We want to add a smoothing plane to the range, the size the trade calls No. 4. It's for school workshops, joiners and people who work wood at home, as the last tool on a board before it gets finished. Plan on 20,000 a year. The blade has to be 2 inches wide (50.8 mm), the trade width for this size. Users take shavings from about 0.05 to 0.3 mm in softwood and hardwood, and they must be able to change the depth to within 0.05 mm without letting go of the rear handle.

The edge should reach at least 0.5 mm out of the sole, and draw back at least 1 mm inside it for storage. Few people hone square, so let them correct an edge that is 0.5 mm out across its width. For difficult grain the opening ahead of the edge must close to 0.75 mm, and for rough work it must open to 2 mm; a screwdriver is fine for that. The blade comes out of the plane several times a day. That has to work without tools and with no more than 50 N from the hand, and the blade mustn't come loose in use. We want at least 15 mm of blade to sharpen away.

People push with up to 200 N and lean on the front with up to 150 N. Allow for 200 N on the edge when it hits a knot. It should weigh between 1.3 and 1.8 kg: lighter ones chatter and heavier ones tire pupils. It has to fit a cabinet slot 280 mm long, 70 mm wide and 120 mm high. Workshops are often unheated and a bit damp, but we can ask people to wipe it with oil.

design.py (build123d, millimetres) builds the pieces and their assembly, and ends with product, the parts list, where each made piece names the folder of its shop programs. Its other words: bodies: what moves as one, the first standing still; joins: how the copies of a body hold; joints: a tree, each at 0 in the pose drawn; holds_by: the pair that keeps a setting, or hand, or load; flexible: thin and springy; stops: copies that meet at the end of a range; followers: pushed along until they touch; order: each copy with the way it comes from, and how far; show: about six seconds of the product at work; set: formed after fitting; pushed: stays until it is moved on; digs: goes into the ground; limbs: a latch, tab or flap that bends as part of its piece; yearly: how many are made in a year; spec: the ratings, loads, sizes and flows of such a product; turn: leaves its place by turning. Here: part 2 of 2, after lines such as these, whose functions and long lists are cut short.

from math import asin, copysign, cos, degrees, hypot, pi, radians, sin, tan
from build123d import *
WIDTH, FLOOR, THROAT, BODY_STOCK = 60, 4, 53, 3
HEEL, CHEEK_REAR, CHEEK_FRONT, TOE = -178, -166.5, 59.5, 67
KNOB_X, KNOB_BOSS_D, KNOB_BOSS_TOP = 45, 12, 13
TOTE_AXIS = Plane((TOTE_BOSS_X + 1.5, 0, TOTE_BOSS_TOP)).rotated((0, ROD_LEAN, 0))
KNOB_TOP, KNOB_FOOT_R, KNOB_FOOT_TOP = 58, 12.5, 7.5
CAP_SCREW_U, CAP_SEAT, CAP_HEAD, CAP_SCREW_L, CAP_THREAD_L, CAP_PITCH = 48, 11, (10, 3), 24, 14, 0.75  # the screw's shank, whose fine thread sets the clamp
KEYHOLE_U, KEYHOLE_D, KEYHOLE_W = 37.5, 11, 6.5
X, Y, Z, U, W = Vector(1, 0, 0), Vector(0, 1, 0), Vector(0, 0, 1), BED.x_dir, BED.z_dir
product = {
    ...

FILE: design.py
    "order": [
        {"put": ["Body-1"]},
        {"put": ["Tote rod-1"], "from": TOTE_AXIS.z_dir, "travel": 20},
        {"put": ["Tote-1"], "from": TOTE_AXIS.z_dir, "travel": 100},
        {"put": ["Barrel nut-1"], "from": TOTE_AXIS.z_dir, "travel": 30},
        {"put": ["Knob rod-1"], "from": Z, "travel": 20},
        {"put": ["Knob-1"], "from": Z, "travel": 60},
        {"put": ["Barrel nut-2"], "from": Z, "travel": 30},
        {"group": "frog", "steps": [
            {"put": ["Frog-1"]},
            {"put": ["Wave washer-1"], "from": W, "travel": 10},
            {"group": "lever", "steps": [{"put": ["Lateral lever-1"]}, {"put": ["Lateral disc-1"], "from": W, "travel": 10}]},
            {"put": ["@lever"], "from": W, "travel": 25},
            {"put": ["Lateral rivet-1"], "from": W, "travel": 15},
            {"put": ["Yoke-1"], "from": -W, "travel": 30},
            {"put": ["Yoke pin-1"], "from": -Y, "travel": 40},
            {"put": ["Depth wheel-1"], "from": -Z, "travel": 40},
            {"put": ["Depth stud-1"], "from": -X, "travel": 45},  # screwed through the wheel and on into the frog
            {"put": ["Cap screw-1"], "from": W, "travel": 20},
        ]},
        {"put": ["@frog"], "from": Z, "travel": 60},
        {"put": ["Frog washer-1", "Frog washer-2"], "from": Z, "travel": 60},
        {"put": ["Frog screw-1", "Frog screw-2"], "from": Z, "travel": 60},
        {"group": "iron", "steps": [{"put": ["Blade-1"]}, {"put": ["Chipbreaker-1"], "from": W, "travel": 10}, {"put": ["Chipbreaker screw-1"], "from": -W, "travel": 15}]},
        {"put": ["@iron"], "path": [W * 1.5, Z * 4, W * 20, Z * 40]},
        {"group": "cap", "steps": [
            {"put": ["Lever cap-1"]},
            {"put": ["Cam lever-1"], "from": U, "travel": 25},
            {"put": ["Cam pin-1"], "from": -Y, "travel": 30},
            {"put": ["Leaf spring-1"], "from": -W, "travel": 10},
            {"put": ["Leaf rivet-1"], "from": -W, "travel": 15},
        ]},
        {"put": ["@cap"], "path": [U * (CAP_SCREW_U - KEYHOLE_U), W * 50]},  # it goes on with the cam open, which is shut last
    ],

    "spec": {
        "size": [TOE - HEEL, WIDTH, None],
        "grams": 1600,
        "work": [{"drive": "depth", "by": "finger", "out": "blade.slide", "travel": 4, "newtons": 200}],
        "loads": [{"on": "Tote-1", "newtons": 200, "way": X, "at": [-165, 0, 60]}, {"on": "Knob-1", "newtons": 150, "way": -Z, "at": [KNOB_X, 0, KNOB_TOP]},
                  {"joint": "cam", "newtons": 50}, {"joint": "lateral", "newtons": 50}, {"joint": "depth", "newton_metres": 0.4}],
    },
    "show": [
        {"move": {"cam": 90}, "seconds": 0.8},
        {"move": {"cam": 0}, "seconds": 0.8},
        {"move": {"depth": -900}, "seconds": 1},
        {"move": {"depth": 540}, "seconds": 1.6},
        {"move": {"lateral": -12}, "seconds": 0.5},
        {"move": {"lateral": 12}, "seconds": 0.8},
        {"move": {"lateral": 0}, "seconds": 0.5},
    ],
}
